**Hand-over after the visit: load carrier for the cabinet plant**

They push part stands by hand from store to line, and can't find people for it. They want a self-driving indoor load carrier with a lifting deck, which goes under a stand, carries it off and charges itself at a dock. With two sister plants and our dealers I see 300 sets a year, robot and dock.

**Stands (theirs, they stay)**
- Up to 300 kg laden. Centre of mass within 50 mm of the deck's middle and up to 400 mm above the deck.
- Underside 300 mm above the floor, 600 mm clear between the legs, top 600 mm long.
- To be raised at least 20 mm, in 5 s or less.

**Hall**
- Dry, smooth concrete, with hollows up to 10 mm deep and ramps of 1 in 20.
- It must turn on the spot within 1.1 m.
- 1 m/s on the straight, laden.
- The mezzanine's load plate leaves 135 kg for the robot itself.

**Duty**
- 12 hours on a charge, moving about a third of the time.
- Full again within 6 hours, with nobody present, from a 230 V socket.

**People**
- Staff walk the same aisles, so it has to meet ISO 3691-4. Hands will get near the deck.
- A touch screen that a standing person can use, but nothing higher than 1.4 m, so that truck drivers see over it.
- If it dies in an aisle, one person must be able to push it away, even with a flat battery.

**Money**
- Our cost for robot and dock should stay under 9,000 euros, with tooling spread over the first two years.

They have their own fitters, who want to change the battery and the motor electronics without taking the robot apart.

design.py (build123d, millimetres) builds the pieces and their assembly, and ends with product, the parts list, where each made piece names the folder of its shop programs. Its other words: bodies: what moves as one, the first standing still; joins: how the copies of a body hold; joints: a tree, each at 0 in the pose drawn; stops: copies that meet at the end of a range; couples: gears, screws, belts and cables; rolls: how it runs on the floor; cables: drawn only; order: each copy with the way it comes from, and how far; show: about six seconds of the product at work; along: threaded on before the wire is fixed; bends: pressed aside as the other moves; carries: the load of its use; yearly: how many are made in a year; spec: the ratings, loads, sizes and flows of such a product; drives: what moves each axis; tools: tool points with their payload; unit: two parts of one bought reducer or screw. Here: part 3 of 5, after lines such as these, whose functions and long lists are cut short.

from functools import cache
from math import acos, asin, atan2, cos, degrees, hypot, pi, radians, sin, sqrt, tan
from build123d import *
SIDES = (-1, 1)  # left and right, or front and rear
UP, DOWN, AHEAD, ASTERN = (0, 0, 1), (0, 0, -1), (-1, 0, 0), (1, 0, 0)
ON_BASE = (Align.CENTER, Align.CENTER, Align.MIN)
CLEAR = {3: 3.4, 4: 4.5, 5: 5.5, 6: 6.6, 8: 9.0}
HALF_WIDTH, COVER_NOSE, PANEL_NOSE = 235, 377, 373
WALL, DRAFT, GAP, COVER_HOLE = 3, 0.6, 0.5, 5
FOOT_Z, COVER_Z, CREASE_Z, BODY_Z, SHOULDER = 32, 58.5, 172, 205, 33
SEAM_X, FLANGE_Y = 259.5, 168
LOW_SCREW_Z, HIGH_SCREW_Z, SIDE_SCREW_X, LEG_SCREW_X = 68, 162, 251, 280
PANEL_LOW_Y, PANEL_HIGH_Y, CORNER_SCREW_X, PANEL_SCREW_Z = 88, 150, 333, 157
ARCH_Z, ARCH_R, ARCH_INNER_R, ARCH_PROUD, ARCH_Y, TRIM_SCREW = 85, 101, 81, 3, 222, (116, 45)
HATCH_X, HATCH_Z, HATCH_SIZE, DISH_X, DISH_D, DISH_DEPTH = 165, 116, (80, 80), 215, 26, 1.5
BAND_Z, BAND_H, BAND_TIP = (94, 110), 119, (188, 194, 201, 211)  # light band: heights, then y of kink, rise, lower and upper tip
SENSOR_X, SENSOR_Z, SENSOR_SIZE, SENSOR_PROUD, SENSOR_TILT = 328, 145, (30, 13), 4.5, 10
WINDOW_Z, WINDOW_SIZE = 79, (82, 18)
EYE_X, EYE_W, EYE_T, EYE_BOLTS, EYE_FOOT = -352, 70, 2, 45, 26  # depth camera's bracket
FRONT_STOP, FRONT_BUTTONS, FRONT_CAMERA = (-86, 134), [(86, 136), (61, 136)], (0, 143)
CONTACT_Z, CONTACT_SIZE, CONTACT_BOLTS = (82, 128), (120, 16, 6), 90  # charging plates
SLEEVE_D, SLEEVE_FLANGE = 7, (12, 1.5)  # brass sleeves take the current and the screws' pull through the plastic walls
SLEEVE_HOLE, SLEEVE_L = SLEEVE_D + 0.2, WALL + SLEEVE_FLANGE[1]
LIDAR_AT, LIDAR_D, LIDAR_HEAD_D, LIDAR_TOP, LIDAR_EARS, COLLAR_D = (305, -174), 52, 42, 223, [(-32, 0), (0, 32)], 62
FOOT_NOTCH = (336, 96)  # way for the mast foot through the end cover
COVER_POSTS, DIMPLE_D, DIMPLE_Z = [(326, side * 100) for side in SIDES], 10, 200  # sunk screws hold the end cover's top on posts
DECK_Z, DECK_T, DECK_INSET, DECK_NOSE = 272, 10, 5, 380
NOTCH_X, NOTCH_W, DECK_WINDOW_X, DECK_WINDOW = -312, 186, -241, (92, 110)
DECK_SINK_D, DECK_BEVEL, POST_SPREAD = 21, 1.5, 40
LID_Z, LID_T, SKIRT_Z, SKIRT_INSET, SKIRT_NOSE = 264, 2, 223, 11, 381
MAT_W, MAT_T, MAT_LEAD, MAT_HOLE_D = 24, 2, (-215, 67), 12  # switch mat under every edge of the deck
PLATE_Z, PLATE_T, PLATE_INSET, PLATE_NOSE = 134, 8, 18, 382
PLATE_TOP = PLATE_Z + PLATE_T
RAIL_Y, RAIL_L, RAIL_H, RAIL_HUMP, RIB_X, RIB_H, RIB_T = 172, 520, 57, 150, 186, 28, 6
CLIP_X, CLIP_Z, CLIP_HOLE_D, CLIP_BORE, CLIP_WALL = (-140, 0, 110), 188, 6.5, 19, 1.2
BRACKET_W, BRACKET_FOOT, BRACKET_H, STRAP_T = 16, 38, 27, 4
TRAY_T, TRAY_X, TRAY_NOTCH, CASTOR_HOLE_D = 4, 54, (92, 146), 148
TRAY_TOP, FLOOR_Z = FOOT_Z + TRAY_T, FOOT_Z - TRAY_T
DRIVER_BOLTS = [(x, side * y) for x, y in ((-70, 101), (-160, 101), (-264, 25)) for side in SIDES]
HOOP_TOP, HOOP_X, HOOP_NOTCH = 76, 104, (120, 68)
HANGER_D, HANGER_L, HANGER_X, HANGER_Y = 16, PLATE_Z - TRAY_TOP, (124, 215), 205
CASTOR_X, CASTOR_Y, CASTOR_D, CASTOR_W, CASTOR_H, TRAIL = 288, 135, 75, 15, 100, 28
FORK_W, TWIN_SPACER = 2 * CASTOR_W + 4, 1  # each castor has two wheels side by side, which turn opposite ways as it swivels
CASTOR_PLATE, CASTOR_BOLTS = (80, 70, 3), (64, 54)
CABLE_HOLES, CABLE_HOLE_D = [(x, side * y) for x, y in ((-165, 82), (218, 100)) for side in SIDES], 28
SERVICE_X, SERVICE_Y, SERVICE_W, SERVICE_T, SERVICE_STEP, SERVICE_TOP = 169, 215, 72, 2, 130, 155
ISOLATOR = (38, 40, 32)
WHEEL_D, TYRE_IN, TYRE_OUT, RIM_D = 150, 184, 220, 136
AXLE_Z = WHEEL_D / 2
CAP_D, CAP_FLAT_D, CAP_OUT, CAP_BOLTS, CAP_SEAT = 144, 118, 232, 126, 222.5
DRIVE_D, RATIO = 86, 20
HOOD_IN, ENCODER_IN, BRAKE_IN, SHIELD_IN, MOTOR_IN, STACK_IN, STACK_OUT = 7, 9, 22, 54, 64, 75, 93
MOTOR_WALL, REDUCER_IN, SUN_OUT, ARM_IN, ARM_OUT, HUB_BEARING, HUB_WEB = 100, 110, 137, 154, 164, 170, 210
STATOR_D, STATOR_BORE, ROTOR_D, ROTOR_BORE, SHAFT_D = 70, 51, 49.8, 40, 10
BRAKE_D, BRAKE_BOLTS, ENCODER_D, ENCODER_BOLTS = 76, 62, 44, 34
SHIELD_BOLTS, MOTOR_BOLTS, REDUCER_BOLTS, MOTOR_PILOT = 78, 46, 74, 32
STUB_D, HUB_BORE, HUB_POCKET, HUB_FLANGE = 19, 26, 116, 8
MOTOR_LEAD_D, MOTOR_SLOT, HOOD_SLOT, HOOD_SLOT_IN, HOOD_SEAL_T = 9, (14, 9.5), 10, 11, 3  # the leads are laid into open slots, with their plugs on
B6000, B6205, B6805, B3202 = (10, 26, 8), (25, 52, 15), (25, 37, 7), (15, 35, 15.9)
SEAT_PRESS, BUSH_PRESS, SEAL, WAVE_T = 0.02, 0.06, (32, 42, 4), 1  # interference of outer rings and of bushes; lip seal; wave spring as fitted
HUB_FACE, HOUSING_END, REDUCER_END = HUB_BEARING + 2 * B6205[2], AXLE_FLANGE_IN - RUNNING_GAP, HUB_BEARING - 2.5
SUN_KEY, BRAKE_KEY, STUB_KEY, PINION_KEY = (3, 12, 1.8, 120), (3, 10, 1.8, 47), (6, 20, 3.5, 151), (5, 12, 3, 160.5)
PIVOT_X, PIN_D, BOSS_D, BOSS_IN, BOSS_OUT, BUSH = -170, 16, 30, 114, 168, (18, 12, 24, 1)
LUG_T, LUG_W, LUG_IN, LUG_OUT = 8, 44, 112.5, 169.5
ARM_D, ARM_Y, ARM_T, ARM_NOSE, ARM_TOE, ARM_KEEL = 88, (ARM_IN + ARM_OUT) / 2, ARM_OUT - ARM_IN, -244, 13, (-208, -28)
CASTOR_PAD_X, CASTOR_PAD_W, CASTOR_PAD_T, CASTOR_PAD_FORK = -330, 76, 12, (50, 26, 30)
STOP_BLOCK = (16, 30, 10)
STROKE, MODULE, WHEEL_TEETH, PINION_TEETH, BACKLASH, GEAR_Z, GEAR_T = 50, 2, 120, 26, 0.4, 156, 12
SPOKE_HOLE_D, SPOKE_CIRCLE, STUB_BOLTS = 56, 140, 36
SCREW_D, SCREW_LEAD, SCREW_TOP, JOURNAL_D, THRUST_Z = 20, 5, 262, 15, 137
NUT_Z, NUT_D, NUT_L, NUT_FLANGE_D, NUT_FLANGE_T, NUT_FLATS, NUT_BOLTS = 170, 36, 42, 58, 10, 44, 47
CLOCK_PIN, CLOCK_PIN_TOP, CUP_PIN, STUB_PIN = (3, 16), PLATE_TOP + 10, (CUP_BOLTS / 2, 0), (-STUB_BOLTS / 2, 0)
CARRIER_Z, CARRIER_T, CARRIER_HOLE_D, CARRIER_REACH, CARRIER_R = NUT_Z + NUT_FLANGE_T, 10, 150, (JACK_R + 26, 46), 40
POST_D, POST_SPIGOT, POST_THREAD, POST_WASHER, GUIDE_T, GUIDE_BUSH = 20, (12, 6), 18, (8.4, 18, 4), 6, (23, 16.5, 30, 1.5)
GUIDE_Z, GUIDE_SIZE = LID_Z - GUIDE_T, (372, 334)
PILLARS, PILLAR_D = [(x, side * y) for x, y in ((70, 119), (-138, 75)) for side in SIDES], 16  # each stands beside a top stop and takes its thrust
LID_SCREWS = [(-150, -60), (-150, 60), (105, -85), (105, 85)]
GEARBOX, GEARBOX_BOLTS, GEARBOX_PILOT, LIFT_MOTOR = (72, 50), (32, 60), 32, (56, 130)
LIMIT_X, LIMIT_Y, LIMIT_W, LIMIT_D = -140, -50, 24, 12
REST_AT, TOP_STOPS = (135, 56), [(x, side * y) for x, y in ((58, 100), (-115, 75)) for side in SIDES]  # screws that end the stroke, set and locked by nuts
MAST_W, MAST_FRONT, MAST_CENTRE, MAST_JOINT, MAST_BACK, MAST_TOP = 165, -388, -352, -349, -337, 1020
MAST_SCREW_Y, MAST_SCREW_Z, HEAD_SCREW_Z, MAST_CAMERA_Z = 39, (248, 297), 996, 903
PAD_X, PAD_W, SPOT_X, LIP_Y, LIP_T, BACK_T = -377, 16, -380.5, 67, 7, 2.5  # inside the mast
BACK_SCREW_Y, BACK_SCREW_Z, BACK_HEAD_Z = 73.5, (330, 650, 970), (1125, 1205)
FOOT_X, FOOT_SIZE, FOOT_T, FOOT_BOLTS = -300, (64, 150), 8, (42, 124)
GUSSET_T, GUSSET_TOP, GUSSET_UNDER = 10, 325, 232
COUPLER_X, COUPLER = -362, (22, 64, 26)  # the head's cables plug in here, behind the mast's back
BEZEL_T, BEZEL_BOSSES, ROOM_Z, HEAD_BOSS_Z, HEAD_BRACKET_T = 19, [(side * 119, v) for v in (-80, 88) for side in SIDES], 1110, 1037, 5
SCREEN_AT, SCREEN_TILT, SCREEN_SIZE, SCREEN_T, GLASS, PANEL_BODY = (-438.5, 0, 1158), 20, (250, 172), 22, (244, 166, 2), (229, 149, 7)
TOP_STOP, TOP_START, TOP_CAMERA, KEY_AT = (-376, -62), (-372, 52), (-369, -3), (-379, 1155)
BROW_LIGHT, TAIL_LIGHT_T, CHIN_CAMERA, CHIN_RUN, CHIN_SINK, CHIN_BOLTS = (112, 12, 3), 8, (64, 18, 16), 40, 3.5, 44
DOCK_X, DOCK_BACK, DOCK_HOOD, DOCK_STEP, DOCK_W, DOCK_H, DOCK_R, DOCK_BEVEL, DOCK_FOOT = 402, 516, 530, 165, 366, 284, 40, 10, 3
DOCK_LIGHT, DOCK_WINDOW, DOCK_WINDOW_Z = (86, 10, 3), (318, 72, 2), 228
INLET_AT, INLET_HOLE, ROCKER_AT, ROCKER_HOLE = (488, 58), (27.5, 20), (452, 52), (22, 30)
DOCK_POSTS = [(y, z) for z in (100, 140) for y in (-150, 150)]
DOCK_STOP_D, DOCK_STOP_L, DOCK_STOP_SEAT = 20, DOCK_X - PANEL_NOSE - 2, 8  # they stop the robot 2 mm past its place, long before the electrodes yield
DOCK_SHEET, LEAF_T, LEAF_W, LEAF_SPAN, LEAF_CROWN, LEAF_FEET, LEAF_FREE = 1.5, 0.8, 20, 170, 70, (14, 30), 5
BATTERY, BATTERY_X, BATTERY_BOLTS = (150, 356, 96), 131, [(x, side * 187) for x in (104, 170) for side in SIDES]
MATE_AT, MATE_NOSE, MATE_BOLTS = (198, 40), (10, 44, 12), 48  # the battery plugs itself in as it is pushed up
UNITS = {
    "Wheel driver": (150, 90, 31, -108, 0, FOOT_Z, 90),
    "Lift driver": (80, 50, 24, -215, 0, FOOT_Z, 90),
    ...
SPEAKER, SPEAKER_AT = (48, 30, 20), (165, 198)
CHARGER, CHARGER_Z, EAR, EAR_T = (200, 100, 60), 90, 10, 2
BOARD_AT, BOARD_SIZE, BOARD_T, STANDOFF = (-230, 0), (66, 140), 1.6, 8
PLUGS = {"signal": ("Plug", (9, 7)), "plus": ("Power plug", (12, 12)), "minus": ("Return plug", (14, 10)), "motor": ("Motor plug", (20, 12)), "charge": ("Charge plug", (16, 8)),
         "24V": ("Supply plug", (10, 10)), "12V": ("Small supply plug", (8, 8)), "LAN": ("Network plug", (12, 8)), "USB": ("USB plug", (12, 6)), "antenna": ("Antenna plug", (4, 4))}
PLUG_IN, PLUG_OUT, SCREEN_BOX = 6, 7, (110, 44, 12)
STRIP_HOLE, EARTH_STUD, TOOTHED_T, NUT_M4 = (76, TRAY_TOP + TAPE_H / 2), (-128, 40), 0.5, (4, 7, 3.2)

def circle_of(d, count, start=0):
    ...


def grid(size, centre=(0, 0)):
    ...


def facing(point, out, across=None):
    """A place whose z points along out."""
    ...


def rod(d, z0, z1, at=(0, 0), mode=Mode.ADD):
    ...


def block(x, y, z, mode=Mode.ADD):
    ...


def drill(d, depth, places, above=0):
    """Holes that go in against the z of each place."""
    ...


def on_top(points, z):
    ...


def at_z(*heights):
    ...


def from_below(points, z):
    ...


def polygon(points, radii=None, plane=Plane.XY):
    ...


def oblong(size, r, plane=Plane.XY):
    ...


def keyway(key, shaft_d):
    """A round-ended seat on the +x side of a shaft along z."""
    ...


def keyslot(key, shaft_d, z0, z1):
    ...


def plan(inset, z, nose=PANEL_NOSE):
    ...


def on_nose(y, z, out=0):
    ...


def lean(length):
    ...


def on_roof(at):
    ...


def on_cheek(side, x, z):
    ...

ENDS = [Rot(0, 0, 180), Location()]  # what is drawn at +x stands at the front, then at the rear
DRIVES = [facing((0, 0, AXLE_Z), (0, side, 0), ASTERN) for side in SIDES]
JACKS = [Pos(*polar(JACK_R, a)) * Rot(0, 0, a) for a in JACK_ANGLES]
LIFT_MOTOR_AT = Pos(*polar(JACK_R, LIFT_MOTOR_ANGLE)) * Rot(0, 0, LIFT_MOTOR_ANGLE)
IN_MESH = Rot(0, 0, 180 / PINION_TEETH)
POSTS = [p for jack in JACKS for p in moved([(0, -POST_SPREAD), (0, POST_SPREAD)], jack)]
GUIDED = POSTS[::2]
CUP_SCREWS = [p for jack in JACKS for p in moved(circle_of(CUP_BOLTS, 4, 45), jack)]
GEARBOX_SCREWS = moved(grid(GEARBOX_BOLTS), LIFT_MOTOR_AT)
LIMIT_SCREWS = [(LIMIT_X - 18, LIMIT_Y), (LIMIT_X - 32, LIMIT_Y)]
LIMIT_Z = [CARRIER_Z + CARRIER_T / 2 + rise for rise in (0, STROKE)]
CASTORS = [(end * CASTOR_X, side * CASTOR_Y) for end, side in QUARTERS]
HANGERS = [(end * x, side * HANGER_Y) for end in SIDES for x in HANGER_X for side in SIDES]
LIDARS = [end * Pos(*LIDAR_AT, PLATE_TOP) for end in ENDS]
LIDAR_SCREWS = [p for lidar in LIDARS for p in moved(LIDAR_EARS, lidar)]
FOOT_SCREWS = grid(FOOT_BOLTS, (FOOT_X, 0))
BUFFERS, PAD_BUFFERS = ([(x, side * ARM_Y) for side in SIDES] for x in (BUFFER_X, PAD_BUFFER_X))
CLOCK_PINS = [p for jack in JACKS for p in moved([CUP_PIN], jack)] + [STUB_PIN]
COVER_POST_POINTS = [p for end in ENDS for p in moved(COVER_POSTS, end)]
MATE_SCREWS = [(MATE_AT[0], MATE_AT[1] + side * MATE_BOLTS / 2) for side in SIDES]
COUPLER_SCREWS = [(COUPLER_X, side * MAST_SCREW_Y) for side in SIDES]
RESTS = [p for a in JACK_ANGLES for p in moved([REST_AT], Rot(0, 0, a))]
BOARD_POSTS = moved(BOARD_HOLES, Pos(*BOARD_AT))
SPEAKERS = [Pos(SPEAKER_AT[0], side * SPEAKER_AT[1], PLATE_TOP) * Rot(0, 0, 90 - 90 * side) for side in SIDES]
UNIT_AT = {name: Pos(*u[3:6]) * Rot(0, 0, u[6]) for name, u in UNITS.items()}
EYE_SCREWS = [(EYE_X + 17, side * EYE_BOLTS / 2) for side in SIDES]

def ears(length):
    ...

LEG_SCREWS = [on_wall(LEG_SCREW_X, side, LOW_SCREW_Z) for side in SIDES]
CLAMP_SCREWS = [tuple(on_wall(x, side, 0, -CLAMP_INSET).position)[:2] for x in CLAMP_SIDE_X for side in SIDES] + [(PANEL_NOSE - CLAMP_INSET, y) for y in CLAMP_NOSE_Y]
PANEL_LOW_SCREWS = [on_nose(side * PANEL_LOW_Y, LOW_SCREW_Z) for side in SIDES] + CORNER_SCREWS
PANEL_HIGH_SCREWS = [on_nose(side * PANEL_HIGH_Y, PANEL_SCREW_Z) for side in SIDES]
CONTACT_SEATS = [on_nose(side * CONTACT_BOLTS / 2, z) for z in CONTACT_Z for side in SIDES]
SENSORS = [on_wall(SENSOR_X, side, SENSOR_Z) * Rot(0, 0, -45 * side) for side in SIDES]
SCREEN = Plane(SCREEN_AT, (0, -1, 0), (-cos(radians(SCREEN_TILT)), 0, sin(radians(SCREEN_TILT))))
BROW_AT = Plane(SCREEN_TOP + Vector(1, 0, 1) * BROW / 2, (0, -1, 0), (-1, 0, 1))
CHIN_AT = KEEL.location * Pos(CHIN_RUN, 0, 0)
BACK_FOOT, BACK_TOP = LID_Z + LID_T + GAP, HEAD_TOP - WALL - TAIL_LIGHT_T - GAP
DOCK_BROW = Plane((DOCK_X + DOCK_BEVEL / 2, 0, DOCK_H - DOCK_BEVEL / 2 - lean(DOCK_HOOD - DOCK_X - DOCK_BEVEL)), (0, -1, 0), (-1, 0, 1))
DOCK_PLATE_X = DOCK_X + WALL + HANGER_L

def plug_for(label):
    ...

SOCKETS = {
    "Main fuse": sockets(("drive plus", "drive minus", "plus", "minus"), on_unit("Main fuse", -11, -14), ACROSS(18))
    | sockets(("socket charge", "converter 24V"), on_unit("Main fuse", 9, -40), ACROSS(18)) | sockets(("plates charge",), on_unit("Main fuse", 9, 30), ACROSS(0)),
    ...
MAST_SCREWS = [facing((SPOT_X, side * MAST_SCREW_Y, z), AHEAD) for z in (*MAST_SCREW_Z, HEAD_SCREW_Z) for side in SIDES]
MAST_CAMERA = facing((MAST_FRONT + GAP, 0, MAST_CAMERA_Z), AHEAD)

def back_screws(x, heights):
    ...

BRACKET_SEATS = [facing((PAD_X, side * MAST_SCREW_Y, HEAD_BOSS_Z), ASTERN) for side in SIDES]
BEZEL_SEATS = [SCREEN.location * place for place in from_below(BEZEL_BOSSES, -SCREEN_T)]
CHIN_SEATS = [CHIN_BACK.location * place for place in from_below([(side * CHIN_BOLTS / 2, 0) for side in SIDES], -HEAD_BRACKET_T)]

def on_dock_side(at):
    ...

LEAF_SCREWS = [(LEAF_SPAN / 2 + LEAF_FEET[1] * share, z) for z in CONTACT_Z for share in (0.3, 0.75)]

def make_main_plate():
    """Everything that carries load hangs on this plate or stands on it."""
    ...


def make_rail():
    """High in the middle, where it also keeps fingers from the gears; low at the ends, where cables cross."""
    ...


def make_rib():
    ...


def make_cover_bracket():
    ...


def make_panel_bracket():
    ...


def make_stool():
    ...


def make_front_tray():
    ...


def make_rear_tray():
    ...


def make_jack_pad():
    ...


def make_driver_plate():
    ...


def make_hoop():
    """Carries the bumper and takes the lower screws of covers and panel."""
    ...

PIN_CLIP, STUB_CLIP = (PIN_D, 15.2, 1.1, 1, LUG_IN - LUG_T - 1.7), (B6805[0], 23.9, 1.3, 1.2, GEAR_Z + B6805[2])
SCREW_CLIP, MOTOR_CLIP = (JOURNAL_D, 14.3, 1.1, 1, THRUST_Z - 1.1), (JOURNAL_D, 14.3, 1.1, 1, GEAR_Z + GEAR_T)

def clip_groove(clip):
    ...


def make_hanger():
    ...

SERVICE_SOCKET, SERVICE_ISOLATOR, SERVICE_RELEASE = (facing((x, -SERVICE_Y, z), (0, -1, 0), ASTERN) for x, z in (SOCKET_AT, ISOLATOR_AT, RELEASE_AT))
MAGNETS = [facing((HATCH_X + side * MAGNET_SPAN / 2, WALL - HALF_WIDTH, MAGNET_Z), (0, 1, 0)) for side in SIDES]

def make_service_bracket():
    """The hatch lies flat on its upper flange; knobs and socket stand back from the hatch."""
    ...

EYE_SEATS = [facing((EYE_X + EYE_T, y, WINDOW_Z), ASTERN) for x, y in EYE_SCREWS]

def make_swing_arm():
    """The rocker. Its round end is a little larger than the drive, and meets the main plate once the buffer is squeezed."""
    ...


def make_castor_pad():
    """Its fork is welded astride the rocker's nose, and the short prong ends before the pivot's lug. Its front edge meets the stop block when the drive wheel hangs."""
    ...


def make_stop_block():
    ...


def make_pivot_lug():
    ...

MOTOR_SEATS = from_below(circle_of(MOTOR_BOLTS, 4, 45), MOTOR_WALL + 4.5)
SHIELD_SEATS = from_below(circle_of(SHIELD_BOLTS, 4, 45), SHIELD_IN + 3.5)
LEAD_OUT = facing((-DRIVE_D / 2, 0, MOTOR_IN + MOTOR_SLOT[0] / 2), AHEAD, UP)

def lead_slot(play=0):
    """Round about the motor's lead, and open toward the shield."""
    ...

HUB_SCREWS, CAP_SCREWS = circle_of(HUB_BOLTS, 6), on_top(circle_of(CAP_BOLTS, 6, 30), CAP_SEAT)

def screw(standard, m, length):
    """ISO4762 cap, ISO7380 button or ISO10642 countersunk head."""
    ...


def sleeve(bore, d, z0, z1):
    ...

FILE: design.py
def wave_spring():
    """Springs outward into its bore and clings there. It is drawn flat at its fitted height"""
    with BuildPart() as spring:
        add(sleeve(21, B6000[1] + 0.1, 0, WAVE_T))
        block((0, B6000[1]), (-1, 1), (0, WAVE_T), Mode.SUBTRACT)
    return spring.part


def flanged_bush(bore, size):
    d, length, flange_d, flange_t = size
    with BuildPart() as bush:
        rod(d + BUSH_PRESS, flange_t - length, 0)
        rod(flange_d, 0, flange_t)
        rod(bore, -length, flange_t, mode=Mode.SUBTRACT)
    return bush.part


def contact_sleeve():
    with BuildPart() as bush:
        add(stack((SLEEVE_D, -WALL, 0), (SLEEVE_FLANGE[0], 0, SLEEVE_FLANGE[1])))
        rod(4.3, -WALL, SLEEVE_FLANGE[1], mode=Mode.SUBTRACT)
    return bush.part


def parallel_key(key):
    with BuildPart() as bar:
        with BuildSketch():
            SlotOverall(key[1], key[0])
        extrude(amount=key[0])
    return bar.part


def circlip(clip):
    shaft, d, _, t, _ = clip
    with BuildPart() as ring:
        rod(d + 2 * (0.08 * shaft + 1), 0, t)
        rod(d, 0, t, mode=Mode.SUBTRACT)
        block((0, shaft), (-1.5, 1.5), (0, t), Mode.SUBTRACT)
    return ring.part


def bore_circlip(clip):
    bore, d, _, t, _ = clip
    with BuildPart() as ring:
        add(sleeve(d - 2 * (0.07 * bore + 1), d, 0, t))
        block((0, bore), (-5, 5), (0, t), Mode.SUBTRACT)
    return ring.part


@cache
def hex_nut(m, af, high):
    with BuildPart() as nut:
        with BuildSketch():
            RegularPolygon(af / 2, 6, major_radius=False)
            Circle(m / 2, mode=Mode.SUBTRACT)
        extrude(amount=high)
    return nut.part


def stack(*steps):
    """A round bought part, as (diameter, from z, to z)."""
    with BuildPart() as unit:
        for step in steps:
            rod(*step)
    return unit.part


def slab(size, r=0.5):
    with BuildPart() as unit:
        extrude(oblong(size, r), size[2])
    return unit.part


def shaft_seal():
    """Drawn at its free sizes: the lip grips the axle, the rim the housing."""
    bore, d, width = SEAL[0] - 0.4, SEAL[1] + 0.2, SEAL[2]
    outline = [(bore / 2, 1), (bore / 2 + 0.8, 0.6), (bore / 2 + 1.4, width - 1), (d / 2 - 1, width - 1), (d / 2 - 1, 0), (d / 2, 0), (d / 2, width), (bore / 2 + 0.6, width)]
    with BuildPart() as seal:
        revolve(polygon(outline, plane=Plane.XZ), Axis.Z)
    return seal.part


def grommet():
    with BuildPart() as ring:
        add(stack((CABLE_HOLE_D, 0, PLATE_T), (CABLE_HOLE_D + 3, -2, 0), (CABLE_HOLE_D + 3, PLATE_T, PLATE_T + 2)))
        rod(CABLE_HOLE_D - 6, -2, PLATE_T + 2, mode=Mode.SUBTRACT)
    return ring.part


def lead_bush(bore, length):
    """Glued into its hole and round its cable, so that no pull reaches the terminals. The lead's crimped contacts pass it, and then snap into their plug."""
    with BuildPart() as bush:
        add(stack((bore + 1.9, -length, 0), (bore + 5, 0, 2)))
        rod(bore, -length, 2, mode=Mode.SUBTRACT)
    return bush.part


def motor_lead_bush():
    """Slit, so that it goes round the lead; glued into its slot."""
    with BuildPart() as bush:
        extrude(lead_slot(0.05), -7)
        rod(MOTOR_LEAD_D, -7, 0, mode=Mode.SUBTRACT)
        block((-MOTOR_SLOT[0], 0), (-0.2, 0.2), (-7, 0), Mode.SUBTRACT)
    return bush.part


def cable_clip():
    half = CLIP_BORE / 2
    with BuildPart() as clip:
        block((-4, 4), (-half - CLIP_WALL, half + CLIP_WALL), (0, CLIP_BORE + 2 * CLIP_WALL))
        block((-4, 4), (-half, half), (CLIP_WALL, CLIP_BORE + CLIP_WALL), Mode.SUBTRACT)
        rod(CLIP_HOLE_D - 0.2, -RIB_T - 0.3, 0)
        with Locations(facing((0, 0, -RIB_T - 0.3), DOWN)):
            Cone(CLIP_HOLE_D / 2 + 0.5, 2, 2.5, align=ON_BASE)
    return clip.part


def standoff(m, af, length):
    with BuildPart() as post:
        add(hex_nut(m, af, length))
        rod(m, -2 * m, length - 2 * m)
    return post.part


# ---------------------------------------------------------------- bought units

def reducer_case():
    with BuildPart() as case:
        rod(DRIVE_D, REDUCER_IN, ARM_IN)
        rod(B6205[1] - 0.07, ARM_IN, REDUCER_END)
        for d, z0, z1 in ((MOTOR_PILOT, REDUCER_IN, REDUCER_IN + 3), (22, REDUCER_IN, SUN_OUT + 1), (36, SUN_OUT, HUB_BEARING)):
            rod(d, z0, z1, mode=Mode.SUBTRACT)
        drill(4, 11, from_below(circle_of(MOTOR_BOLTS, 4, 45), REDUCER_IN))
        drill(5, 14, on_top(circle_of(REDUCER_BOLTS, 6), ARM_IN))
    return case.part


def keyed_hub(steps, bore, key, shaft_d):
    with BuildPart() as hub:
        for step in steps:
            rod(*step)
        rod(bore, 0, CAP_OUT, mode=Mode.SUBTRACT)
        keyslot(key, shaft_d, 0, CAP_OUT)
    return hub.part


def stator():
    with BuildPart() as ring:
        rod(STATOR_D, STACK_IN, STACK_OUT)
        rod(STATOR_D - 4, STACK_IN - 7.5, STACK_OUT + 5)  # windings and Hall board
        rod(STATOR_BORE, MOTOR_IN, MOTOR_WALL, mode=Mode.SUBTRACT)
    return ring.part


def brake_body():
    plate = SHIELD_IN - 5.6
    with BuildPart() as brake:
        rod(BRAKE_D, BRAKE_IN, plate)
        for at in circle_of(BRAKE_BOLTS, 3):
            rod(7, plate, SHIELD_IN, at)
        rod(20, BRAKE_IN, plate, mode=Mode.SUBTRACT)
        drill(4.3, 40, BRAKE_SEATS)
        drill(7.6, 0, BRAKE_SEATS, 4)
        drill(3, 7, from_below(circle_of(ENCODER_BOLTS, 2, 90), BRAKE_IN))
    return brake.part


BRAKE_SEATS = from_below(circle_of(BRAKE_BOLTS, 3), BRAKE_IN + 4)


def encoder_reader():
    with BuildPart() as reader:
        rod(ENCODER_D, ENCODER_IN, BRAKE_IN)
        rod(21.4, ENCODER_IN + 2, BRAKE_IN, mode=Mode.SUBTRACT)
        drill(CLEAR[3], 14, from_below(circle_of(ENCODER_BOLTS, 2, 90), ENCODER_IN))
    return reader.part


def ball_screw():
    with BuildPart() as shaft:
        rod(JOURNAL_D, PLATE_Z + 0.3, GEAR_Z + GEAR_T)
        rod(SCREW_D, GEAR_Z + GEAR_T, SCREW_TOP)
        clip_groove(SCREW_CLIP)
        keyway(PINION_KEY, JOURNAL_D)
    return shaft.part


NUT_SEATS = on_top(circle_of(NUT_BOLTS, 4, 45), CARRIER_Z)


def ball_nut():
    """The lift wheel passes a flat of its flange."""
    with BuildPart() as nut:
        rod(NUT_FLANGE_D, NUT_Z, CARRIER_Z)
        block((-NUT_FLATS / 2, NUT_FLATS / 2), (-NUT_FLANGE_D, NUT_FLANGE_D), (NUT_Z, CARRIER_Z), Mode.INTERSECT)
        rod(NUT_D, CARRIER_Z, NUT_Z + NUT_L)
        rod(SCREW_D + 0.1, NUT_Z, NUT_Z + NUT_L, mode=Mode.SUBTRACT)
        drill(5, NUT_FLANGE_T, NUT_SEATS)
    return nut.part


def lift_motor_case():
    half, high = GEARBOX[0] / 2, GEARBOX[1]
    with BuildPart() as case:
        extrude(oblong((2 * half, 2 * half), 6, Plane.XY.offset(PLATE_Z - high)), high)
        rod(GEARBOX_PILOT, PLATE_Z, PLATE_TOP)
        with Locations(facing((half, 0, PLATE_Z - LIFT_MOTOR[0] / 2 - 2), ASTERN)):
            Cylinder(LIFT_MOTOR[0] / 2, LIFT_MOTOR[1], align=ON_BASE)
        rod(20.2, PLATE_Z - 20, PLATE_TOP, mode=Mode.SUBTRACT)
        drill(5, 12, on_top(grid(GEARBOX_BOLTS), PLATE_Z))
    return case.part


def lift_motor_shaft():
    with BuildPart() as shaft:
        rod(20, PLATE_Z - 19.9, THRUST_Z + B3202[2])
        rod(JOURNAL_D - 0.02, PLATE_TOP, GEAR_Z + GEAR_T + 3)
        clip_groove(MOTOR_CLIP)
        keyway(PINION_KEY, JOURNAL_D)
    return shaft.part


CASTOR_AXLE = facing((TRAIL, 0, CASTOR_D / 2 - CASTOR_H), (0, 1, 0))

def castor_plate():
    with BuildPart() as plate:
        extrude(oblong(CASTOR_PLATE, 6), -CASTOR_PLATE[2])
        drill(CLEAR[6], CASTOR_PLATE[2], on_top(grid(CASTOR_BOLTS), 0))
        for step in ((50, -8, -3), (12, -16, -8), (20, -18, -15.1)):  # upper race, king pin and its head
            rod(*step)
    return plate.part


def castor_fork():
    z, half = CASTOR_D / 2 - CASTOR_H, FORK_W / 2
    with BuildPart() as fork:
        extrude(polygon([(-22, -12), (30, -12), (TRAIL + 14, z - 10), (TRAIL - 10, z - 10), (-22, -22)], [0, 0, 10, 10, 0], Plane.XZ), half + 3, both=True)
        block((-40, 60), (-half, half), (-CASTOR_H, -15), Mode.SUBTRACT)
        rod(50, -12, -8.1)
        rod(12.2, -15, -8, mode=Mode.SUBTRACT)
        with Locations(CASTOR_AXLE):
            Cylinder(5, 2 * half + 7)
            Cylinder(8, TWIN_SPACER)
    return fork.part


def castor_wheel():
    with BuildPart() as wheel:
        with Locations(CASTOR_AXLE):
            Cylinder(CASTOR_D / 2, CASTOR_W)
        fillet(wheel.edges().filter_by(GeomType.CIRCLE), 2)
        with Locations(CASTOR_AXLE):
            Cylinder(11, (FORK_W - TWIN_SPACER) / 2 - 0.2)
            Cylinder(5.05, 2 * CASTOR_W, mode=Mode.SUBTRACT)
    return wheel.part


@cache
def boxed_unit(length, width, height):
    """A case on a flange with two ears."""
    with BuildPart() as unit:
        extrude(oblong((length + 2 * EAR, width), 3), EAR_T)
        extrude(oblong((length, width), 2), height)
        chamfer(unit.faces().sort_by(Axis.Z)[-1].edges(), 1)
        drill(CLEAR[4], EAR_T, on_top(ears(length), EAR_T))
    return unit.part


@cache
def plug(size, play=0):
    """A shell with a key rib on one side and a latch on the other; with play, its socket."""
    x, y = size[0] / 2 + play, size[1] / 2 + play
    with BuildPart() as shell:
        block((-x, x), (-y, y), (-PLUG_IN, PLUG_OUT))
        block((-1 - play, 1 + play), (0, y + 1), (-PLUG_IN, 0))
        block((-1.5 - play, 1.5 + play), (-y - 0.6, 0), (1 - PLUG_IN - play, 3 - PLUG_IN + play))
    return shell.part


def with_sockets(name, case, place):
    with BuildPart() as unit:
        add(case)
        add([place.inverse() * socket * plug(plug_for(label)[1], 0.1) for label, socket in SOCKETS[name].items()], mode=Mode.SUBTRACT)
    return unit.part


def battery():
    with BuildPart() as pack:
        extrude(oblong(BATTERY, 6), BATTERY[2])
        block((-35, 47), (-194, 194), (0, TRAY_T))
        drill(CLEAR[4], TRAY_T, on_top([(x - BATTERY_X, y) for x, y in BATTERY_BOLTS], TRAY_T))
        extrude(oblong([size + 0.2 for size in MATE_NOSE], 2, Plane((MATE_AT[0] - BATTERY_X, MATE_AT[1], BATTERY[2]))), -MATE_NOSE[2], mode=Mode.SUBTRACT)
    return pack.part


MATE_BACK, MATE_Z = BATTERY_X + BATTERY[0] / 2 + 10, 108


def battery_connector():
    """Its nose floats and finds the battery's socket; its three leads leave behind the battery."""
    (x, y), top = MATE_AT, FLOOR_Z + BATTERY[2]
    sides = (y - MATE_BOLTS / 2 - 5, y + MATE_BOLTS / 2 + 5)
    with BuildPart() as mate:
        block((x - 8, MATE_BACK), sides, (top, PLATE_Z))
        block((MATE_BACK - 8, MATE_BACK), sides, (MATE_Z - 6, top))
        extrude(oblong(MATE_NOSE, 2, Plane((x, y, top))), -MATE_NOSE[2])
        chamfer(mate.faces().filter_by(Plane.XY).sort_by(Axis.Z)[1].edges(), 1)
        drill(4, 8, on_top(MATE_SCREWS, PLATE_Z))
    return mate.part


def mast_coupler():
    """Five sockets on short leads to the units in the base."""
    length, width, height = COUPLER
    with BuildPart() as coupler:
        extrude(oblong((length, 2 * MAST_SCREW_Y + GUSSET_T), 2), EAR_T)
        extrude(oblong((length, width), 2), EAR_T - height)
        drill(CLEAR[4], EAR_T, on_top([(0, y) for x, y in COUPLER_SCREWS], EAR_T))
    return coupler.part


def pinch_mat():
    """Cut to lie on the lid under the deck's rim, notch and window. Whatever the deck closes on presses it."""
    def under_deck(inset):
        with BuildSketch() as shape:
            add(plan(SKIRT_INSET + 1 + inset, 0, SKIRT_NOSE))
            with Locations((NOTCH_X - 100, 0)):
                RectangleRounded(200 + 2 * inset, NOTCH_W + 2 * inset, 5 + inset, mode=Mode.SUBTRACT)
            with Locations((DECK_WINDOW_X, 0)):
                RectangleRounded(*[size + 2 * inset for size in DECK_WINDOW], 5 + inset, mode=Mode.SUBTRACT)
        return shape.sketch

    with BuildPart() as mat:
        extrude(under_deck(0) - under_deck(MAT_W), MAT_T, dir=UP)
    return mat.part


def lidar():
    with BuildPart() as scanner:
        rod(LIDAR_D, 0, 40)
        rod(LIDAR_HEAD_D, 40, LIDAR_TOP - PLATE_TOP)
        for at in LIDAR_EARS:
            rod(16, 0, 3, at)
        drill(CLEAR[4], 3, on_top(LIDAR_EARS, 3))
    return scanner.part


def depth_camera(size, bolts):
    with BuildPart() as camera:
        extrude(oblong(size, 5), -size[2])
        drill(9, 0.5, on_top([(k * size[0] / 3, 0) for k in (-1, 0, 1)], 0))  # two lenses and the projector
        drill(3, 7, from_below([(side * bolts / 2, 0) for side in SIDES], -size[2]))
    return camera.part


def corner_sensor():
    """A wedge with a sunk window, which looks a little upward."""
    face = Plane((0, 0, SENSOR_PROUD)).rotated((0, SENSOR_TILT, 0))
    with BuildPart() as sensor:
        extrude(oblong(SENSOR_SIZE, 4), 2 * SENSOR_PROUD)
        split(bisect_by=face, keep=Keep.BOTTOM)
        extrude(oblong([size - 4 for size in SENSOR_SIZE], 2, face), -1, mode=Mode.SUBTRACT)
        rod(8, -9, 0)
    return sensor.part


def mushroom(d, z0, z1, *below):
    with BuildPart() as button:
        rod(d, z0, z1)
        fillet(button.edges().filter_by(GeomType.CIRCLE).sort_by(Axis.Z)[-1], (z1 - z0) / 2)
        for step in below:
            rod(*step)
    return button.part


def stop_collar():
    with BuildPart() as collar:
        revolve(polygon([(8, 0), (20, 0), (20, 2), (13, 5), (13, 9), (8, 9)], plane=Plane.XZ), Axis.Z)
    return collar.part


def key_switch():
    with BuildPart() as lock:
        add(mushroom(22, 0, 5, (19, -28, 0)))
        block((-1, 1), (-5, 5), (1, 5), Mode.SUBTRACT)
    return lock.part


def selector(collar_d, thread_d, depth):
    """A switch that is turned by a grip on its collar, and stays as it is set."""
    with BuildPart() as switch:
        add(stack((collar_d, 0, 4), (thread_d, -depth, 0)))
        extrude(oblong((5, collar_d - 4), 2), 11)
    return switch.part


def isolator():
    """Its case lies behind the bracket, and its bush goes through to a nut in front."""
    with BuildPart() as switch:
        extrude(oblong(ISOLATOR, 3, Plane.XY.offset(-SERVICE_T)), -ISOLATOR[2])
        rod(22, -SERVICE_T, 5)
        extrude(oblong((6, 20), 2), 12)
    return switch.part


def display():
    with BuildPart() as screen:
        extrude(oblong(GLASS, 5), -GLASS[2])
        extrude(oblong(PANEL_BODY, 2), -GLASS[2] - PANEL_BODY[2])
        extrude(oblong(SCREEN_BOX, 3), -GLASS[2] - PANEL_BODY[2] - SCREEN_BOX[2])
    return screen.part


def snap_in(hole, depth, recess):
    """A mains inlet or rocker switch: a bezel, and a body that snaps into its cut-out."""
    with BuildPart() as unit:
        extrude(oblong((hole[0] + 3.5, hole[1] + 3.5), 2), 1.5)
        extrude(oblong((hole[0] - 0.2, hole[1] - 0.2), 1), -depth)
        for side in SIDES:
            block((-4, 4), (side * (hole[1] / 2 - 1), side * (hole[1] / 2 + 0.5)), (-WALL - 3, -WALL - 0.1))
        extrude(oblong((hole[0] - 4, hole[1] - 4), 3, Plane.XY.offset(1.5)), -recess, mode=Mode.SUBTRACT)
    return unit.part


# ---------------------------------------------------------------- where the copies stand

def within(frames, places=(Location(),)):
    return [frame * place for frame in frames for place in places]


def key_place(key, shaft_d):
    return [facing((shaft_d / 2 - key[2], 0, key[3]), ASTERN, UP)]


def behind(places, wall=WALL):
    return [place * Pos(0, 0, -wall) * Rot(180, 0, 0) for place in places]


HERE, FRONT, REAR = [Location()], ENDS[:1], ENDS[1:]
PIVOT = Pos(PIVOT_X, 0, 0)
PINIONS = within(JACKS + [LIFT_MOTOR_AT], [IN_MESH])
STOPS = [ENDS[0] * on_nose(-FRONT_STOP[0], FRONT_STOP[1]), on_roof(TOP_STOP)]
BUTTONS = within(FRONT, [on_nose(-y, z) for y, z in FRONT_BUTTONS])
CAMERAS = [ENDS[0] * on_nose(-FRONT_CAMERA[0], FRONT_CAMERA[1]), MAST_CAMERA]
KEY_SWITCH = [on_cheek(-1, *KEY_AT)]
LIMITS = [facing((LIMIT_X, LIMIT_Y, z), ASTERN) for z in LIMIT_Z]
LEAF_SEATS = [facing((DOCK_X - LEAF_T, y, z), AHEAD) for y, z in LEAF_SCREWS]
DOCK_SEATS = [facing((DOCK_X, y, z), AHEAD) for y, z in DOCK_POSTS]
CHARGER_SEATS = [facing((DOCK_PLATE_X + DOCK_SHEET, y, CHARGER_Z), ASTERN) for y, _ in ears(CHARGER[0])]
EYE_SIZE = (WINDOW_SIZE[0] - 1, WINDOW_SIZE[1] - 1, PANEL_NOSE + EYE_X - 1)
FRONT_UNITS, REAR_UNITS = ["Wheel driver", "Lift driver"], ["Contactor", "Main fuse"]
TOP_UNITS = [name for name in UNITS if name not in FRONT_UNITS + REAR_UNITS]
PLUGGED = {kind: [(unit, label) for unit, row in SOCKETS.items() for label in row if plug_for(label)[0] == kind] for kind, _ in PLUGS.values()}
EARTH_SEAT = [facing((DOCK_PLATE_X + DOCK_SHEET, *EARTH_STUD), ASTERN)]
unit_seats = lambda names: [UNIT_AT[name] * Pos(*p, EAR_T) for name in names for p in ears(UNITS[name][0])]

AT = {
    "Main plate": at_z(PLATE_Z),
    "Rail": [Pos(0, side * (RAIL_Y + RIB_T / 2), PLATE_TOP) * Rot(90, 0, 0) for side in SIDES],
    "Rib": [facing((end * (RIB_X + RIB_T / 2), 0, PLATE_TOP), ASTERN, (0, 1, 0)) for end in SIDES],
    "Cover bracket": [Pos(end * SIDE_SCREW_X, side * (HALF_WIDTH - WALL), PLATE_TOP) * Rot(0, 0, 90 * side) for side in SIDES for end in SIDES],
    "Panel bracket": within(ENDS, [Pos(PANEL_NOSE - WALL, side * PANEL_HIGH_Y, PLATE_TOP) for side in SIDES]),
    "Stool": on_top(CASTORS[2:], CASTOR_H),
    "Pivot lug": [Pos(PIVOT_X, side * y, AXLE_Z) * Rot(90, 0, 0) for side in SIDES for y in (LUG_IN - LUG_T / 2, LUG_OUT + LUG_T / 2)],
    **{name: on_top(CASTORS, CASTOR_H) for name in ("Castor plate", "Castor fork")},
    "Castor wheel": within(on_top(CASTORS, CASTOR_H), [Pos(0, side * (FORK_W + TWIN_SPACER) / 4, 0) for side in SIDES]),
    "Castor screw": from_below([p for at in CASTORS for p in grid(CASTOR_BOLTS, at)], CASTOR_H - CASTOR_PLATE[2]),
    "Front tray": at_z(FOOT_Z), "Driver plate": at_z(FLOOR_Z), "Rear tray": at_z(FOOT_Z), "Hoop": ENDS, "Service bracket": [Pos(SERVICE_X, 0, 0)],
    "Jack pad": on_top(grid((2 * HANGER_X[1], 2 * HANGER_Y)), FLOOR_Z),
    "Hanger": on_top(HANGERS, TRAY_TOP) + [facing((DOCK_X + WALL, y, z), ASTERN) for y, z in DOCK_POSTS],
    "Hanger screw": on_top(HANGERS, PLATE_TOP), "Tray screw": from_below(HANGERS, FOOT_Z),
    # rockers
    "Swing arm": [Pos(0, side * ARM_Y, AXLE_Z) * Rot(90, 0, 0) for side in SIDES],
    "Castor pad": [Pos(0, side * ARM_Y, CASTOR_H + CASTOR_PAD_T / 2) * Rot(90 - 90 * side, 0, 0) for side in SIDES],
    "Pivot boss": within(DRIVES, [PIVOT]), "Pivot pin": within(DRIVES, [PIVOT]),
    "Pivot bush": within(DRIVES, [facing((PIVOT_X, 0, BOSS_IN), DOWN), PIVOT * Pos(0, 0, BOSS_OUT)]),
    "Pin circlip": within(DRIVES, [facing((PIVOT_X, 0, PIN_CLIP[4] + PIN_CLIP[2]), DOWN)]),
    "Buffer": from_below(BUFFERS, PLATE_Z), "Pad buffer": from_below(PAD_BUFFERS, PLATE_Z), "Stop block": on_top([(CASTOR_PAD_X, side * CASTOR_Y) for side in SIDES], PLATE_Z - STOP_BLOCK[2]),
    # drives and wheels
    **{name: DRIVES for name in ("Reducer case", "Reducer input", "Reducer output", "Motor housing", "Stator", "Rotor", "Rotor shaft", "Motor shield", "Brake", "Brake disc",
                                 "Encoder reader", "Encoder ring", "Drive hood", "Hood seal", "Bearing housing", "Axle", "Wheel hub", "Tyre", "Wheel cap")},
    **{name: within(DRIVES, at_z(MOTOR_WALL, MOTOR_IN - B6000[2] + WAVE_T)) for name in ("Motor bearing inner", "Motor bearing outer")},
    **{name: within(DRIVES, at_z(HUB_BEARING + B6205[2], HUB_BEARING)) for name in ("Wheel bearing inner", "Wheel bearing outer")},
    "Shaft seal": within(DRIVES, at_z(HUB_FACE + 0.4)), "Wave spring": within(DRIVES, at_z(MOTOR_IN - B6000[2])), "Motor lead bush": within(DRIVES, [LEAD_OUT]),
    "Lead bush": [facing((end * (PANEL_NOSE - WALL - STRAP_T), *STRIP_HOLE), (-end, 0, 0)) for end in SIDES],
    "Sun key": within(DRIVES, key_place(SUN_KEY, SHAFT_D)), "Brake key": within(DRIVES, key_place(BRAKE_KEY, SHAFT_D)),
    "Stub key": within(DRIVES, key_place(STUB_KEY, STUB_D)),
    "Axle circlip": within(DRIVES, [facing((0, 0, HUB_BEARING), DOWN)]), "Bore circlip": within(DRIVES, [facing((0, 0, HUB_BEARING), DOWN)]),
    "Motor screw": within(DRIVES, MOTOR_SEATS), "Shield screw": within(DRIVES, SHIELD_SEATS), "Brake screw": within(DRIVES, BRAKE_SEATS),
    "Hood screw": within(DRIVES, from_below(circle_of(ENCODER_BOLTS, 2, 90), HOOD_IN)),
    "Reducer screw": within(DRIVES, on_top(circle_of(REDUCER_BOLTS, 6), ARM_OUT + HUB_FLANGE)),
    "Hub screw": within(DRIVES, on_top(HUB_SCREWS, TYRE_OUT)), "Cap screw": within(DRIVES, CAP_SCREWS),
    # jack
    "Gear stub": HERE, "Stub screw": from_below(circle_of(STUB_BOLTS, 3), PLATE_Z + 0.1), "Lift wheel": HERE,
    "Gear bearing inner": at_z(GEAR_Z), "Gear bearing outer": at_z(GEAR_Z), "Stub circlip": at_z(STUB_CLIP[4]),
    "Bearing cup": JACKS, "Bearing cap": JACKS, "Cup screw": from_below(CUP_SCREWS, PLATE_Z + 0.1), "Clock pin": on_top(CLOCK_PINS, CLOCK_PIN_TOP),
    "Rest screw": on_top(RESTS, CARRIER_Z - 6), "Top stop screw": on_top(TOP_STOPS, GUIDE_Z - STROKE - 6), "Lock nut": on_top(RESTS, PLATE_TOP) + on_top(TOP_STOPS, CARRIER_Z + CARRIER_T),
    "Thrust bearing inner": within(JACKS, at_z(THRUST_Z)), "Thrust bearing outer": within(JACKS, at_z(THRUST_Z)),
    "Ball screw": PINIONS[:3], "Ball nut": JACKS, "Nut screw": within(JACKS, NUT_SEATS), "Pinion": PINIONS, "Pinion key": within(PINIONS, key_place(PINION_KEY, JOURNAL_D)),
    "Jack circlip": within(JACKS, [facing((0, 0, THRUST_Z), DOWN)]) + [LIFT_MOTOR_AT * Pos(0, 0, MOTOR_CLIP[4])],
    "Lift motor": [LIFT_MOTOR_AT], "Lift motor shaft": PINIONS[3:], "Gearbox screw": on_top(GEARBOX_SCREWS, PLATE_TOP),
    "Carrier": at_z(CARRIER_Z), "Lift post": on_top(POSTS, 0), "Post washer": from_below(POSTS, CARRIER_Z), "Post screw": from_below(POSTS, CARRIER_Z - POST_WASHER[2]),
    "Pillar": on_top(PILLARS, 0), "Pillar screw": from_below(PILLARS, PLATE_Z), "Guide plate": at_z(GUIDE_Z),
    "Guide bush": on_top(GUIDED, LID_Z), "Guide screw": on_top(PILLARS, LID_Z - 0.08),
    "Limit bracket": [Pos(0, LIMIT_Y, 0)], "Limit screw": on_top(LIMIT_SCREWS, PLATE_TOP + WALL), "Limit switch": LIMITS, "Limit nut": behind(LIMITS),
    "Deck": at_z(DECK_Z), "Deck screw": on_top(POSTS, DECK_Z + DECK_T - DECK_SINK_D / 2 + 1.12 * 8),
    # electrics
    **{name: [place] for name, place in UNIT_AT.items()},
    "Grommet": on_top(CABLE_HOLES, PLATE_Z), "Speaker": SPEAKERS, "Battery": [Pos(BATTERY_X, 0, FLOOR_Z)], "Bay screw": from_below(BATTERY_BOLTS + DRIVER_BOLTS, FLOOR_Z),
    "Battery connector": HERE, "Connector screw": on_top(MATE_SCREWS, PLATE_TOP),
    "Mast coupler": [Pos(COUPLER_X, 0, GUSSET_TOP)], "Coupler screw": on_top(COUPLER_SCREWS, GUSSET_TOP + EAR_T),
    "Cable clip": [facing((x, side * (RAIL_Y + RIB_T), CLIP_Z), (0, side, 0), ASTERN) for side in SIDES for x in CLIP_X],
    "Driver screw": unit_seats(FRONT_UNITS) + on_top(EYE_SCREWS, TRAY_TOP + EYE_T), "Contactor screw": unit_seats(REAR_UNITS),
    "Unit screw": unit_seats(TOP_UNITS) + within(SPEAKERS, on_top(ears(SPEAKER[0]), EAR_T)) + on_top(LIDAR_SCREWS, PLATE_TOP + 3),
    "Standoff": on_top(BOARD_POSTS, PLATE_TOP), "Chassis board": [Pos(*BOARD_AT, PLATE_TOP + STANDOFF)],
    "Board screw": on_top(BOARD_POSTS, PLATE_TOP + STANDOFF + BOARD_T), "Lidar": LIDARS,
    "Camera bracket": HERE, "Front depth camera": within(FRONT, [on_nose(0, WINDOW_Z, -1)]), "Camera screw": EYE_SEATS,
    **{kind: [SOCKETS[unit][label] for unit, label in used] for kind, used in PLUGGED.items()},
    "Charge socket": [SERVICE_SOCKET], "Socket nut": behind([SERVICE_SOCKET], SERVICE_T),
    "Isolator": [SERVICE_ISOLATOR], "Isolator nut": [SERVICE_ISOLATOR], "Release switch": [SERVICE_RELEASE], "Release nut": behind([SERVICE_RELEASE], SERVICE_T),
    # covers
    "Front panel": FRONT, "Rear panel": REAR, "Light band": ENDS, "Band strip": within(ENDS, behind([on_nose(0, sum(BAND_Z) / 2)])),
    "Corner sensor": within(ENDS, SENSORS), "Sensor nut": behind(within(ENDS, SENSORS)),
    "Stop button": STOPS, "Stop collar": STOPS, "Stop nut": behind(STOPS), "Panel button": BUTTONS, "Button nut": behind(BUTTONS),
    "Camera": CAMERAS, "Camera nut": behind(CAMERAS + [on_roof(TOP_CAMERA)]),
    "Charging plate": [on_nose(0, z) for z in CONTACT_Z], "Contact screw": behind(CONTACT_SEATS, SLEEVE_L + 0.5),
    "Contact sleeve": behind(CONTACT_SEATS) + behind(LEAF_SEATS, WALL + LEAF_T), "Spring washer": behind(CONTACT_SEATS, SLEEVE_L) + behind(LEAF_SEATS, SLEEVE_L + LEAF_T),
    "Panel screw": within(ENDS, PANEL_LOW_SCREWS + PANEL_HIGH_SCREWS),
    "End cover": ENDS, "Leg screw": within(ENDS, [place * Pos(0, 0, lean(HOOP_TOP - LOW_SCREW_Z)) for place in LEG_SCREWS]),
    "Cover post": on_top(COVER_POST_POINTS, PLATE_TOP), "Cover top screw": on_top(COVER_POST_POINTS, DIMPLE_Z),
    "Notch cover": [Pos((FOOT_NOTCH[0] + SEAM_X) / 2 + 5, 0, BODY_Z)], "Left cover": FRONT, "Right cover": REAR,
    "Cover screw": [facing((end * SIDE_SCREW_X, side * HALF_WIDTH, z), (0, side, 0)) for side in SIDES for end in SIDES for z in (LOW_SCREW_Z, HIGH_SCREW_Z)],
    "Hatch": [facing((HATCH_X, WALL - HALF_WIDTH, HATCH_Z), (0, -1, 0), ASTERN)],
    "Magnet": MAGNETS,
    "Arch trim": ENDS, "Trim screw": within(ENDS, [facing((way * TRIM_SCREW[0], HALF_WIDTH + ARCH_PROUD, TRIM_SCREW[1]), (0, 1, 0)) for way in SIDES]),
    "Switch strip": ENDS, "Bumper": ENDS, "Clamp strip": within(ENDS, at_z(FLOOR_Z)), "Clamp screw": within(ENDS, from_below(CLAMP_SCREWS, FLOOR_Z)),
    "Lid": at_z(LID_Z), "Skirt": [Pos(0, 0, (LID_Z + SKIRT_Z) / 2) * Rot(turn, 0, 0) for turn in (180, 0)], "Neck": within(ENDS, at_z(BODY_Z + 1)),
    "Lid screw": on_top(LID_SCREWS, LID_Z + LID_T), "Pinch mat": at_z(LID_Z + LID_T),
    # mast and head
    "Foot plate": [Pos(FOOT_X, 0, PLATE_TOP)], "Gusset": [Pos(0, side * MAST_SCREW_Y, 0) for side in SIDES], "Foot screw": on_top(FOOT_SCREWS, PLATE_TOP + FOOT_T),
    "Mast": HERE, "Mast screw": MAST_SCREWS, "Mast back": HERE, "Back screw": back_screws(MAST_BACK - BACK_T, BACK_SCREW_Z + BACK_HEAD_Z),
    "Head": HERE, "Boss insert": back_screws(MAST_JOINT, BACK_HEAD_Z) + BRACKET_SEATS, "Head bracket": HERE, "Bracket screw": within(BRACKET_SEATS, at_z(HEAD_BRACKET_T)),
    "Bezel": [SCREEN.location], "Bezel insert": within(BEZEL_SEATS, at_z(-WALL)), "Bezel screw": BEZEL_SEATS,
    "Screen": [SCREEN.location], "Chin camera": [CHIN_AT * Pos(0, 0, -CHIN_SINK)], "Chin screw": CHIN_SEATS,
    "Start button": [on_roof(TOP_START)], "Start body": [on_roof(TOP_START)], "Start nut": behind([on_roof(TOP_START)]),

    "Top camera": [on_roof(TOP_CAMERA)], "Key switch": KEY_SWITCH, "Key nut": behind(KEY_SWITCH),
    "Antenna": behind([on_cheek(1, *KEY_AT)]),
    "Brow light": [BROW_AT.location], "Tail light": at_z(BACK_TOP),
    "Light strip": [*behind([BROW_AT.location]), facing((MAST_JOINT, 0, BACK_TOP + TAIL_LIGHT_T / 2), AHEAD, (0, 1, 0)), *behind([DOCK_BROW.location])],
    # dock
    "Dock housing": HERE, "Dock back": HERE, "Dock light": [DOCK_BROW.location], "Dock window": [facing((DOCK_X, 0, DOCK_WINDOW_Z), AHEAD, (0, 1, 0))],
    "Dock screw": within(DOCK_SEATS[:2], at_z(1.6)) + [facing((DOCK_PLATE_X + DOCK_SHEET, y, z), ASTERN) for y, z in DOCK_POSTS],
    "Dock washer": DOCK_SEATS[:2], "Dock stop": DOCK_SEATS[2:], "Dock stop screw": within(DOCK_SEATS[2:], at_z(DOCK_STOP_SEAT)),
    "Electrode": [facing((DOCK_X, 0, z), AHEAD, (0, 1, 0)) for z in CONTACT_Z], "Electrode screw": LEAF_SEATS, "Electrode nut": behind(LEAF_SEATS, SLEEVE_L + LEAF_T + 0.5),
    "Charger": [facing((DOCK_PLATE_X, 0, CHARGER_Z), AHEAD, (0, 1, 0))],
    "Charger screw": within(CHARGER_SEATS, at_z(TOOTHED_T)), "Charger nut": behind(CHARGER_SEATS, DOCK_SHEET + EAR_T + TOOTHED_T),
    "Charger washer": CHARGER_SEATS + behind(CHARGER_SEATS, DOCK_SHEET + EAR_T),
    "Earth screw": EARTH_SEAT, "Earth washer": behind(EARTH_SEAT, DOCK_SHEET) + behind(EARTH_SEAT, DOCK_SHEET + TOOTHED_T + NUT_M4[2]),
    "Earth nut": behind(EARTH_SEAT, DOCK_SHEET + TOOTHED_T) + behind(EARTH_SEAT, DOCK_SHEET + 2 * TOOTHED_T + NUT_M4[2]),
    "Mains inlet": [on_dock_side(INLET_AT)], "Mains switch": [on_dock_side(ROCKER_AT)],
    "Front foot": on_top([(DOCK_X + 18, side * 150) for side in SIDES], DOCK_FOOT + 1), "Rear foot": on_top([(DOCK_BACK - 7, side * 150) for side in SIDES], DOCK_FOOT),
}

# Every screw in metal is set with medium-strength thread-locking compound, but for those that carry current or earth the charger.
# A screw that clamps a plastic piece, or goes into an insert in one, has a nylon locking patch instead: the compound cracks ABS and PC
SCREWS = {
    "Castor screw": ("ISO4762", 6, 10), "Hanger screw": ("ISO4762", 6, 20), "Tray screw": ("ISO7380", 6, 16), "Connector screw": ("ISO4762", 4, 14), "Coupler screw": ("ISO4762", 4, 8),
    "Motor screw": ("ISO4762", 4, 14), "Shield screw": ("ISO4762", 3, 12), "Brake screw": ("ISO4762", 4, 35), "Hood screw": ("ISO7380", 3, 20), "Reducer screw": ("ISO4762", 5, 30),
    "Hub screw": ("ISO4762", 6, 14), "Cap screw": ("ISO4762", 3, 8), "Stub screw": ("ISO10642", 5, 16), "Cup screw": ("ISO10642", 5, 20), "Dock stop screw": ("ISO4762", 6, 20),
    "Gearbox screw": ("ISO4762", 5, 16), "Post screw": ("ISO4762", 8, 20), "Pillar screw": ("ISO7380", 6, 20), "Guide screw": ("ISO10642", 6, 16), "Limit screw": ("ISO4762", 4, 10),
    "Deck screw": ("ISO10642", 8, 20), "Bay screw": ("ISO7380", 4, 8), "Driver screw": ("ISO4762", 4, 6), "Contactor screw": ("ISO4762", 4, 6), "Unit screw": ("ISO4762", 4, 8),
    "Board screw": ("ISO7380", 3, 6), "Camera screw": ("ISO7380", 3, 8), "Contact screw": ("ISO7380", 4, 10), "Panel screw": ("ISO7380", 4, 8), "Leg screw": ("ISO7380", 4, 8),
    "Cover screw": ("ISO7380", 4, 8), "Trim screw": ("ISO7380", 4, 10), "Lid screw": ("ISO7380", 4, 8), "Foot screw": ("ISO4762", 6, 16), "Mast screw": ("ISO7380", 5, 12),
    "Back screw": ("ISO7380", 4, 16), "Chin screw": ("ISO7380", 3, 10), "Dock screw": ("ISO7380", 6, 12), "Electrode screw": ("ISO7380", 4, 12), "Charger screw": ("ISO7380", 4, 10),
    "Earth screw": ("ISO7380", 4, 12), "Bracket screw": ("ISO7380", 4, 12), "Rest screw": ("ISO4762", 6, 40), "Top stop screw": ("ISO4762", 6, 20), "Bezel screw": ("ISO7380", 3, 8),
    "Cover top screw": ("ISO7380", 4, 8), "Clamp screw": ("ISO7380", 4, 8),
}
# Thin nuts of the panel-mounted parts: thread, across flats, height
PANEL_NUTS = {"Limit nut": (12, 17, 4), "Socket nut": (19, 22, 3), "Sensor nut": (8, 11, 3), "Stop nut": (16, 19, 3), "Button nut": (16, 19, 3), "Camera nut": (12, 14, 2.5),
              "Start nut": (22, 25, 3), "Key nut": (19, 22, 3), "Isolator nut": (22, 25, 3), "Release nut": (16, 19, 3)}


def copies(name, piece=None):
    if piece is None:
        piece = screw(*SCREWS[name]) if name in SCREWS else hex_nut(*PANEL_NUTS[name]) if name in PANEL_NUTS else boxed_unit(*UNITS[name][:3])
    if name in SOCKETS:
        piece = with_sockets(name, piece, AT[name][0])
    return [place * piece for place in AT[name]]


if __name__ == "__main__":
    assembly = Compound(children=[
        *copies("Main plate", make_main_plate()),  # Main plate
        *copies("Rail", make_rail()),  # Rail
        *copies("Rib", make_rib()),  # Rib
        *copies("Cover bracket", make_cover_bracket()),  # Cover bracket
        *copies("Panel bracket", make_panel_bracket()),  # Panel bracket
        *copies("Stool", make_stool()),  # Stool
        *copies("Pivot lug", make_pivot_lug()),  # Pivot lug
        *copies("Stop block", make_stop_block()),  # Stop block
        *copies("Castor plate", castor_plate()),  # Castor plate
        *copies("Castor fork", castor_fork()),  # Castor fork
        *copies("Castor wheel", castor_wheel()),  # Castor wheel
        *copies("Castor screw"),  # Castor screw
        *copies("Front tray", make_front_tray()),  # Front tray
        *copies("Driver plate", make_driver_plate()),  # Driver plate
        *copies("Rear tray", make_rear_tray()),  # Rear tray
        *copies("Hoop", make_hoop()),  # Hoop
        *copies("Service bracket", make_service_bracket()),  # Service bracket
        *copies("Jack pad", make_jack_pad()),  # Jack pad
        *copies("Hanger", make_hanger()),  # Hanger
        *copies("Hanger screw"),  # Hanger screw
        *copies("Tray screw"),  # Tray screw
        *copies("Swing arm", make_swing_arm()),  # Swing arm
        *copies("Castor pad", make_castor_pad()),  # Castor pad
